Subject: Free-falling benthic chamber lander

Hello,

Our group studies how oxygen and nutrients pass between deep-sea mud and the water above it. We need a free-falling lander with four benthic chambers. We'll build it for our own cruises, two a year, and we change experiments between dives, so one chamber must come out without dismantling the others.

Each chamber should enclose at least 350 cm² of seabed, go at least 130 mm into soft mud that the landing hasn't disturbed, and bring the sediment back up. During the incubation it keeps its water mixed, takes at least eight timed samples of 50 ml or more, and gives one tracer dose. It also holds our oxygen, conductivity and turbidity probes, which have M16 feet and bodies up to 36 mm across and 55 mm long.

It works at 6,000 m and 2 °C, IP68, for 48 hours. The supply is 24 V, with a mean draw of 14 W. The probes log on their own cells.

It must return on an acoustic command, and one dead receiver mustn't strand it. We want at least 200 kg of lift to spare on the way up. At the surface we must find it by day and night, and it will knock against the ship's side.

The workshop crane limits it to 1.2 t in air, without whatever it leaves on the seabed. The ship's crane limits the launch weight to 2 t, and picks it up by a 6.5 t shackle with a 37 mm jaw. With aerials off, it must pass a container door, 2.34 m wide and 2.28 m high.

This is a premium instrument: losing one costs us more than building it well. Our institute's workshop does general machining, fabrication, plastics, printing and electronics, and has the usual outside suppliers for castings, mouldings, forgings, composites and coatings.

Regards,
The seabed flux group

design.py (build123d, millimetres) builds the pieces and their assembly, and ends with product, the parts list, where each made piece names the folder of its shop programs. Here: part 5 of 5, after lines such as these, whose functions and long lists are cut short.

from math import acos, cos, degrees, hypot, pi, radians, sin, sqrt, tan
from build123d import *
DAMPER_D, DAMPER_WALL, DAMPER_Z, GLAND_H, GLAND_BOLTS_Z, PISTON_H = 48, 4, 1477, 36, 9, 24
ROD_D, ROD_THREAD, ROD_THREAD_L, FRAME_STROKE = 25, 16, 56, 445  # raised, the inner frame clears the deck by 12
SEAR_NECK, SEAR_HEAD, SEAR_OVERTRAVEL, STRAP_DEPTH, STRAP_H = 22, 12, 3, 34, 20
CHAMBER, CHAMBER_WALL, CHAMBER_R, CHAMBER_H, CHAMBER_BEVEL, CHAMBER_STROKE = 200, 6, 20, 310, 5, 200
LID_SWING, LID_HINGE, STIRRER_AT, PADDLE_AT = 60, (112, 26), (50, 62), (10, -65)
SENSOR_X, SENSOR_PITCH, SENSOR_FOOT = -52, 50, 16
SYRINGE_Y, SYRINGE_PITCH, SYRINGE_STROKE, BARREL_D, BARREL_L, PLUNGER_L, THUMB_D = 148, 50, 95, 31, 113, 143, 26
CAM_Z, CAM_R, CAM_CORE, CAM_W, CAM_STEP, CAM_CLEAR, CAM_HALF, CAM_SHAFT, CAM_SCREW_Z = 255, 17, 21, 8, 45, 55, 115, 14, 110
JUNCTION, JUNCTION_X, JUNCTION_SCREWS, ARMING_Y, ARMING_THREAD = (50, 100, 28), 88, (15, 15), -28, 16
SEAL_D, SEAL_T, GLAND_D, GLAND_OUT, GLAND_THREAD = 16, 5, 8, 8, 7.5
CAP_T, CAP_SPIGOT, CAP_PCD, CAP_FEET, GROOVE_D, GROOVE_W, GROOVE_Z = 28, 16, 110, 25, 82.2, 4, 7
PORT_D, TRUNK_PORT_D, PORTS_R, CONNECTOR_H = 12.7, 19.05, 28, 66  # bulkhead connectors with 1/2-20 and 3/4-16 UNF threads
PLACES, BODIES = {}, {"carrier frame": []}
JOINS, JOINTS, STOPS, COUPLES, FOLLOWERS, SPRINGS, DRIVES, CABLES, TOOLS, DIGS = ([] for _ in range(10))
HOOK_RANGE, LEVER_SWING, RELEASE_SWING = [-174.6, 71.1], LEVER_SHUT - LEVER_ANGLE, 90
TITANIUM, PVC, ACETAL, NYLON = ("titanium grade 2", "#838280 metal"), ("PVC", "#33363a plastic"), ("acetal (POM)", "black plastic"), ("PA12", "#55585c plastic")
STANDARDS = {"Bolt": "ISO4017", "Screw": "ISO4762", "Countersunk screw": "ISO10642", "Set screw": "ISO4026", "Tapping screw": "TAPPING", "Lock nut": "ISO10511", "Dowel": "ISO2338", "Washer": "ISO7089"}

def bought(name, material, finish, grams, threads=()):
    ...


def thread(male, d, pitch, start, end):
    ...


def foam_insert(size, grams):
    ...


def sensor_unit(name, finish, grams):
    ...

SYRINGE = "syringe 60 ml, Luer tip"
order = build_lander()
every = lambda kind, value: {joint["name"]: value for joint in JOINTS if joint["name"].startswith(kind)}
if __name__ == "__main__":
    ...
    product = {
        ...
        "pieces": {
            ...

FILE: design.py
            "Large washer": bought("large washer M8, ISO 7093", "stainless steel 316", "stainless steel", 6),
            "Stay binding": bought("self-amalgamating tape, 19 mm band", "rubber EPDM", "black rubber", 8),
            **{f"Foam insert M{size}": foam_insert(size, grams) for size, grams in ((6, 16), (8, 39), (10, 63))},
            "Spring pin 4x24": bought("slotted spring pin 4x24, ISO 8752", "stainless steel 316", "stainless steel", 1.5),
            "Spring pin 2x14": bought("slotted spring pin 2x14, ISO 8752", "stainless steel 316", "stainless steel", 0.2),
            "Relief valve": bought("pressure relief valve 1/2-20 UNF with O-ring, vents at 1 bar, 6000 m", "titanium grade 2", TITANIUM[1], 28, [thread(True, PORT_D, 1.27, (0, 0, 0), (0, 0, -18))]),
            "Cable gland": bought("potted cable gland M8 with O-ring, for 5 mm cable", "titanium grade 2", TITANIUM[1], 3, [thread(True, GLAND_D, 1.25, (0, 0, 0), (0, 0, -GLAND_THREAD))]),
            "Stirrer belt": bought("round polyurethane belt 4 mm", "TPU", "green plastic", 5),
            "Syringe barrel": bought(SYRINGE, "PP", "clear", 17),
            "Syringe plunger": bought(SYRINGE, "PP", "white plastic", 15),
            "Tube fitting": bought("barbed tube fitting M5 for 1.6 mm bore", "PP", "white plastic", 1, [thread(True, 5, 0.8, (0, 0, 0), (0, 0, -8))]),
            "Oxygen optode": sensor_unit("oxygen optode, 6000 m", "#2a6fb8 plastic", 175),
            "Conductivity sensor": sensor_unit("inductive conductivity sensor, 6000 m", "#4a90c8 plastic", 240),
            "Turbidity sensor": sensor_unit("turbidity sensor, 6000 m", "#d04a20 plastic", 120),
            "Sensor plug": bought("sensor cable plug with O-rings, keyed", "titanium grade 2", TITANIUM[1], 70, [thread(False, SENSOR_FOOT, 1, (0, 0, 0), (0, 0, 14))]),
            "Cable splitter": bought("moulded subsea cable splitter with eight keyed sockets and plugs, 6000 m", "PVC", "black rubber", 210),
            "Power junction": bought("moulded subsea cable junction with keyed socket, 300 V 10 A, 6000 m", "PVC", "black rubber", 190, [thread(True, ARMING_THREAD, 1, (0, ARMING_Y, JUNCTION[2]), (0, ARMING_Y, JUNCTION[2] + 12))]),
            "Arming plug": bought("wet-mate shorting plug with locking sleeve, 300 V 10 A", "PVC", "red plastic", 35, [thread(False, ARMING_THREAD, 1, (0, 0, 0), (0, 0, 14))]),
            "Trunk connector": bought("bulkhead connector 3/4-16 UNF, 24-way, with keyed plug, 300 V 5 A", "titanium grade 2", "black rubber", 140, [thread(True, TRUNK_PORT_D, 1.5875, (0, 0, 0), (0, 0, -18))]),
            "Bulkhead connector": bought("wet-mate bulkhead connector 1/2-20 UNF, up to 16-way, with keyed plug, 300 V 10 A", "titanium grade 2", "black rubber", 70, [thread(True, PORT_D, 1.27, (0, 0, 0), (0, 0, -18))]),
            "Battery pack": bought("lithium-ion battery pack 25.2 V 30 Ah, 7S10P, with protection board, 10 A fuse and thermistor", "PVC", "blue plastic", 3700),
            "Logger": bought("self-powered multi-channel sensor logger, 6000 m", "titanium grade 2", TITANIUM[1], 11000, [thread(False, 8, 1.25, (0, y, 0), (0, y, 14)) for y in (-CAP_FEET, CAP_FEET)]),
            "Cap seal": {"bought": "ORING 82x3", "material": "rubber NBR"},
            "Retaining clip": {"bought": "DIN6799 8", "material": "stainless steel 316", "finish": "stainless steel"},
            "Stay": bought("4 mm wire rope stay with swaged eye and M8 turnbuckle", "stainless steel 316", "stainless steel", 380),
            "Radio beacon": bought("self-powered submersible VHF radio beacon, 7300 m", "aluminium 6061-T6", "black paint", 1600),
            "Flasher": bought("self-powered submersible xenon flasher, 7300 m", "titanium grade 2", "stainless steel", 600),
            "Flag": bought("marker flag", "fabric", "#b01c28 paint", 90),
            "Flag tie": bought("webbing tie, 10 mm band", "fabric", "#ff5014 paint", 2),
            # Screws in metal get thread lock, and those in plastics are tightened lightly
            **{name: {"bought": f"{STANDARDS[kind]} {name.rpartition(' ')[2]}", "material": "stainless steel 316", "finish": "stainless steel"}
               for name in PLACES if (kind := name.rpartition(" ")[0]) in STANDARDS},
        },
        "bodies": BODIES,
        "joins": JOINS,
        "joints": JOINTS,
        "stops": STOPS,
        "couples": COUPLES,
        "followers": FOLLOWERS,
        "springs": SPRINGS,
        "drives": DRIVES,
        "tools": TOOLS,

        # Rails: 24 V, 6 A at most, from two 25.2 V lithium packs in parallel, through the power junction and its arming plug, and the controller's middle port,
        #   to J1 of four equal boards, each fused at 5 A. J2 passes it on from the upper boards, and is spare on the lower ones.
        #   The chambers are pushed in one at a time, to stay under that current. 5 V, 0.2 A, from a converter on each board, for its controller and encoders.
        #   Pulling the arming plug cuts every drive; there is no stop button. Its socket also has the serial lines by which a mission is loaded.
        # Each board, through J3 (motors) and J4 (encoders), its 24-way connector, a 12 mm trunk of 23 cores, and the sockets of the splitter on the bridge:
        #   lift motor: U3, limited to 2.6 A, encoder on PD2 and PD3; lid motor: U4, 1 A, encoder on PD4 and PD5; stirrer: U5, 1 A, Hall pulse on PD6;
        #   outer trigger stepper: U7 and U8, 0.5 A, index on PD7; inner trigger stepper: U9 and U10, 0.5 A, index on PB0.
        #   The sear motor hangs on U6, 1 A, and PB1 of one board, through the middle port, the junction and a 5 mm cable up the tower.
        # Lifts and lids find their zero at reduced current, against the home collars and the gaskets.
        # No drive is held by current, and between moves all bridges but the stirrers' sleep: the lift screws lock themselves, sear and cams are loaded through their axes,
        #   and each lid is held, open or shut, by the no-back of its gear motor. The motor's own torque frees that, so it needs no lead and no output.
        # The twelve chamber sensors reach the logger by a 9 mm trunk from each splitter. Logger, releases, beacon and flasher have their own cells.
        "cables": CABLES,
        "order": order,
        "show": [  # armed on deck; flaps opened in the water; frame let down; chambers pushed in one by one; incubation; cores raised; ballast dropped
            {"move": {"inner frame": FRAME_STROKE, **every("syringe", -SYRINGE_STROKE), **every("lid", LID_SWING), **every("ballast hook", HOOK_RANGE[0])}, "seconds": 0.8},
            {"move": {"sear": 90, **every("trigger", -5 * CAM_STEP), **every("release hook", RELEASE_SWING)}, "seconds": 0.4},
            {"move": {"sear": 0, **every("chamber", -100)}, "seconds": 0.4},
            {"move": {"inner frame": 0}, "seconds": 0.7},
            *[{"move": {name: -CHAMBER_STROKE}, "seconds": 0.3} for name in every("chamber", 0)],
            {"move": {**every("lid", 0), **every("trigger", -4 * CAM_STEP)}, "seconds": 0.4},
            *[{"move": {**every("stirrer", 240 * k), **every("trigger", min(k - 4, 0) * CAM_STEP), **{name: 0 for name in every("syringe", 0) if name.endswith(str(6 - k))}}, "seconds": 0.3, "steady": True} for k in range(1, 6)],
            {"move": every("chamber", 0), "seconds": 0.5},
            {"move": every("release hook", 0), "seconds": 0.3},
            {"move": every("ballast hook", 0), "seconds": 0.3},
        ],
        "digs": DIGS,
        "balances": True,
        # The mass is an estimate, in air and without ballast: 395 kg of frames and instruments, and 685 kg of syntactic foam. It displaces 1320 kg, and rises with 240 kg to spare.
        # Under 600 kg of steel rails (520 in water), which stay on the seabed, it weighs 280 kg down there: 135 on the inner frame, once let down, and 145 on the carrier's feet.
        "spec": {"grams": 1080000, "depth_m": 6000, "volts": 24, "watts": 14, "run_hours": 48, "ip": 68},
    }
    product["pieces"]["Damper rod"]["threads"] = [thread(True, ROD_THREAD, 2, (0, 0, 4), (0, 0, ROD_THREAD_L))]
    product["pieces"]["Damper piston"]["threads"] = [thread(False, ROD_THREAD, 2, (0, 0, 0), (0, 0, PISTON_H))]
    product["pieces"]["Sear nut"]["threads"] = [thread(False, ROD_THREAD, 2, (0, 0, 0), (0, 0, SEAR_NECK + SEAR_HEAD))]
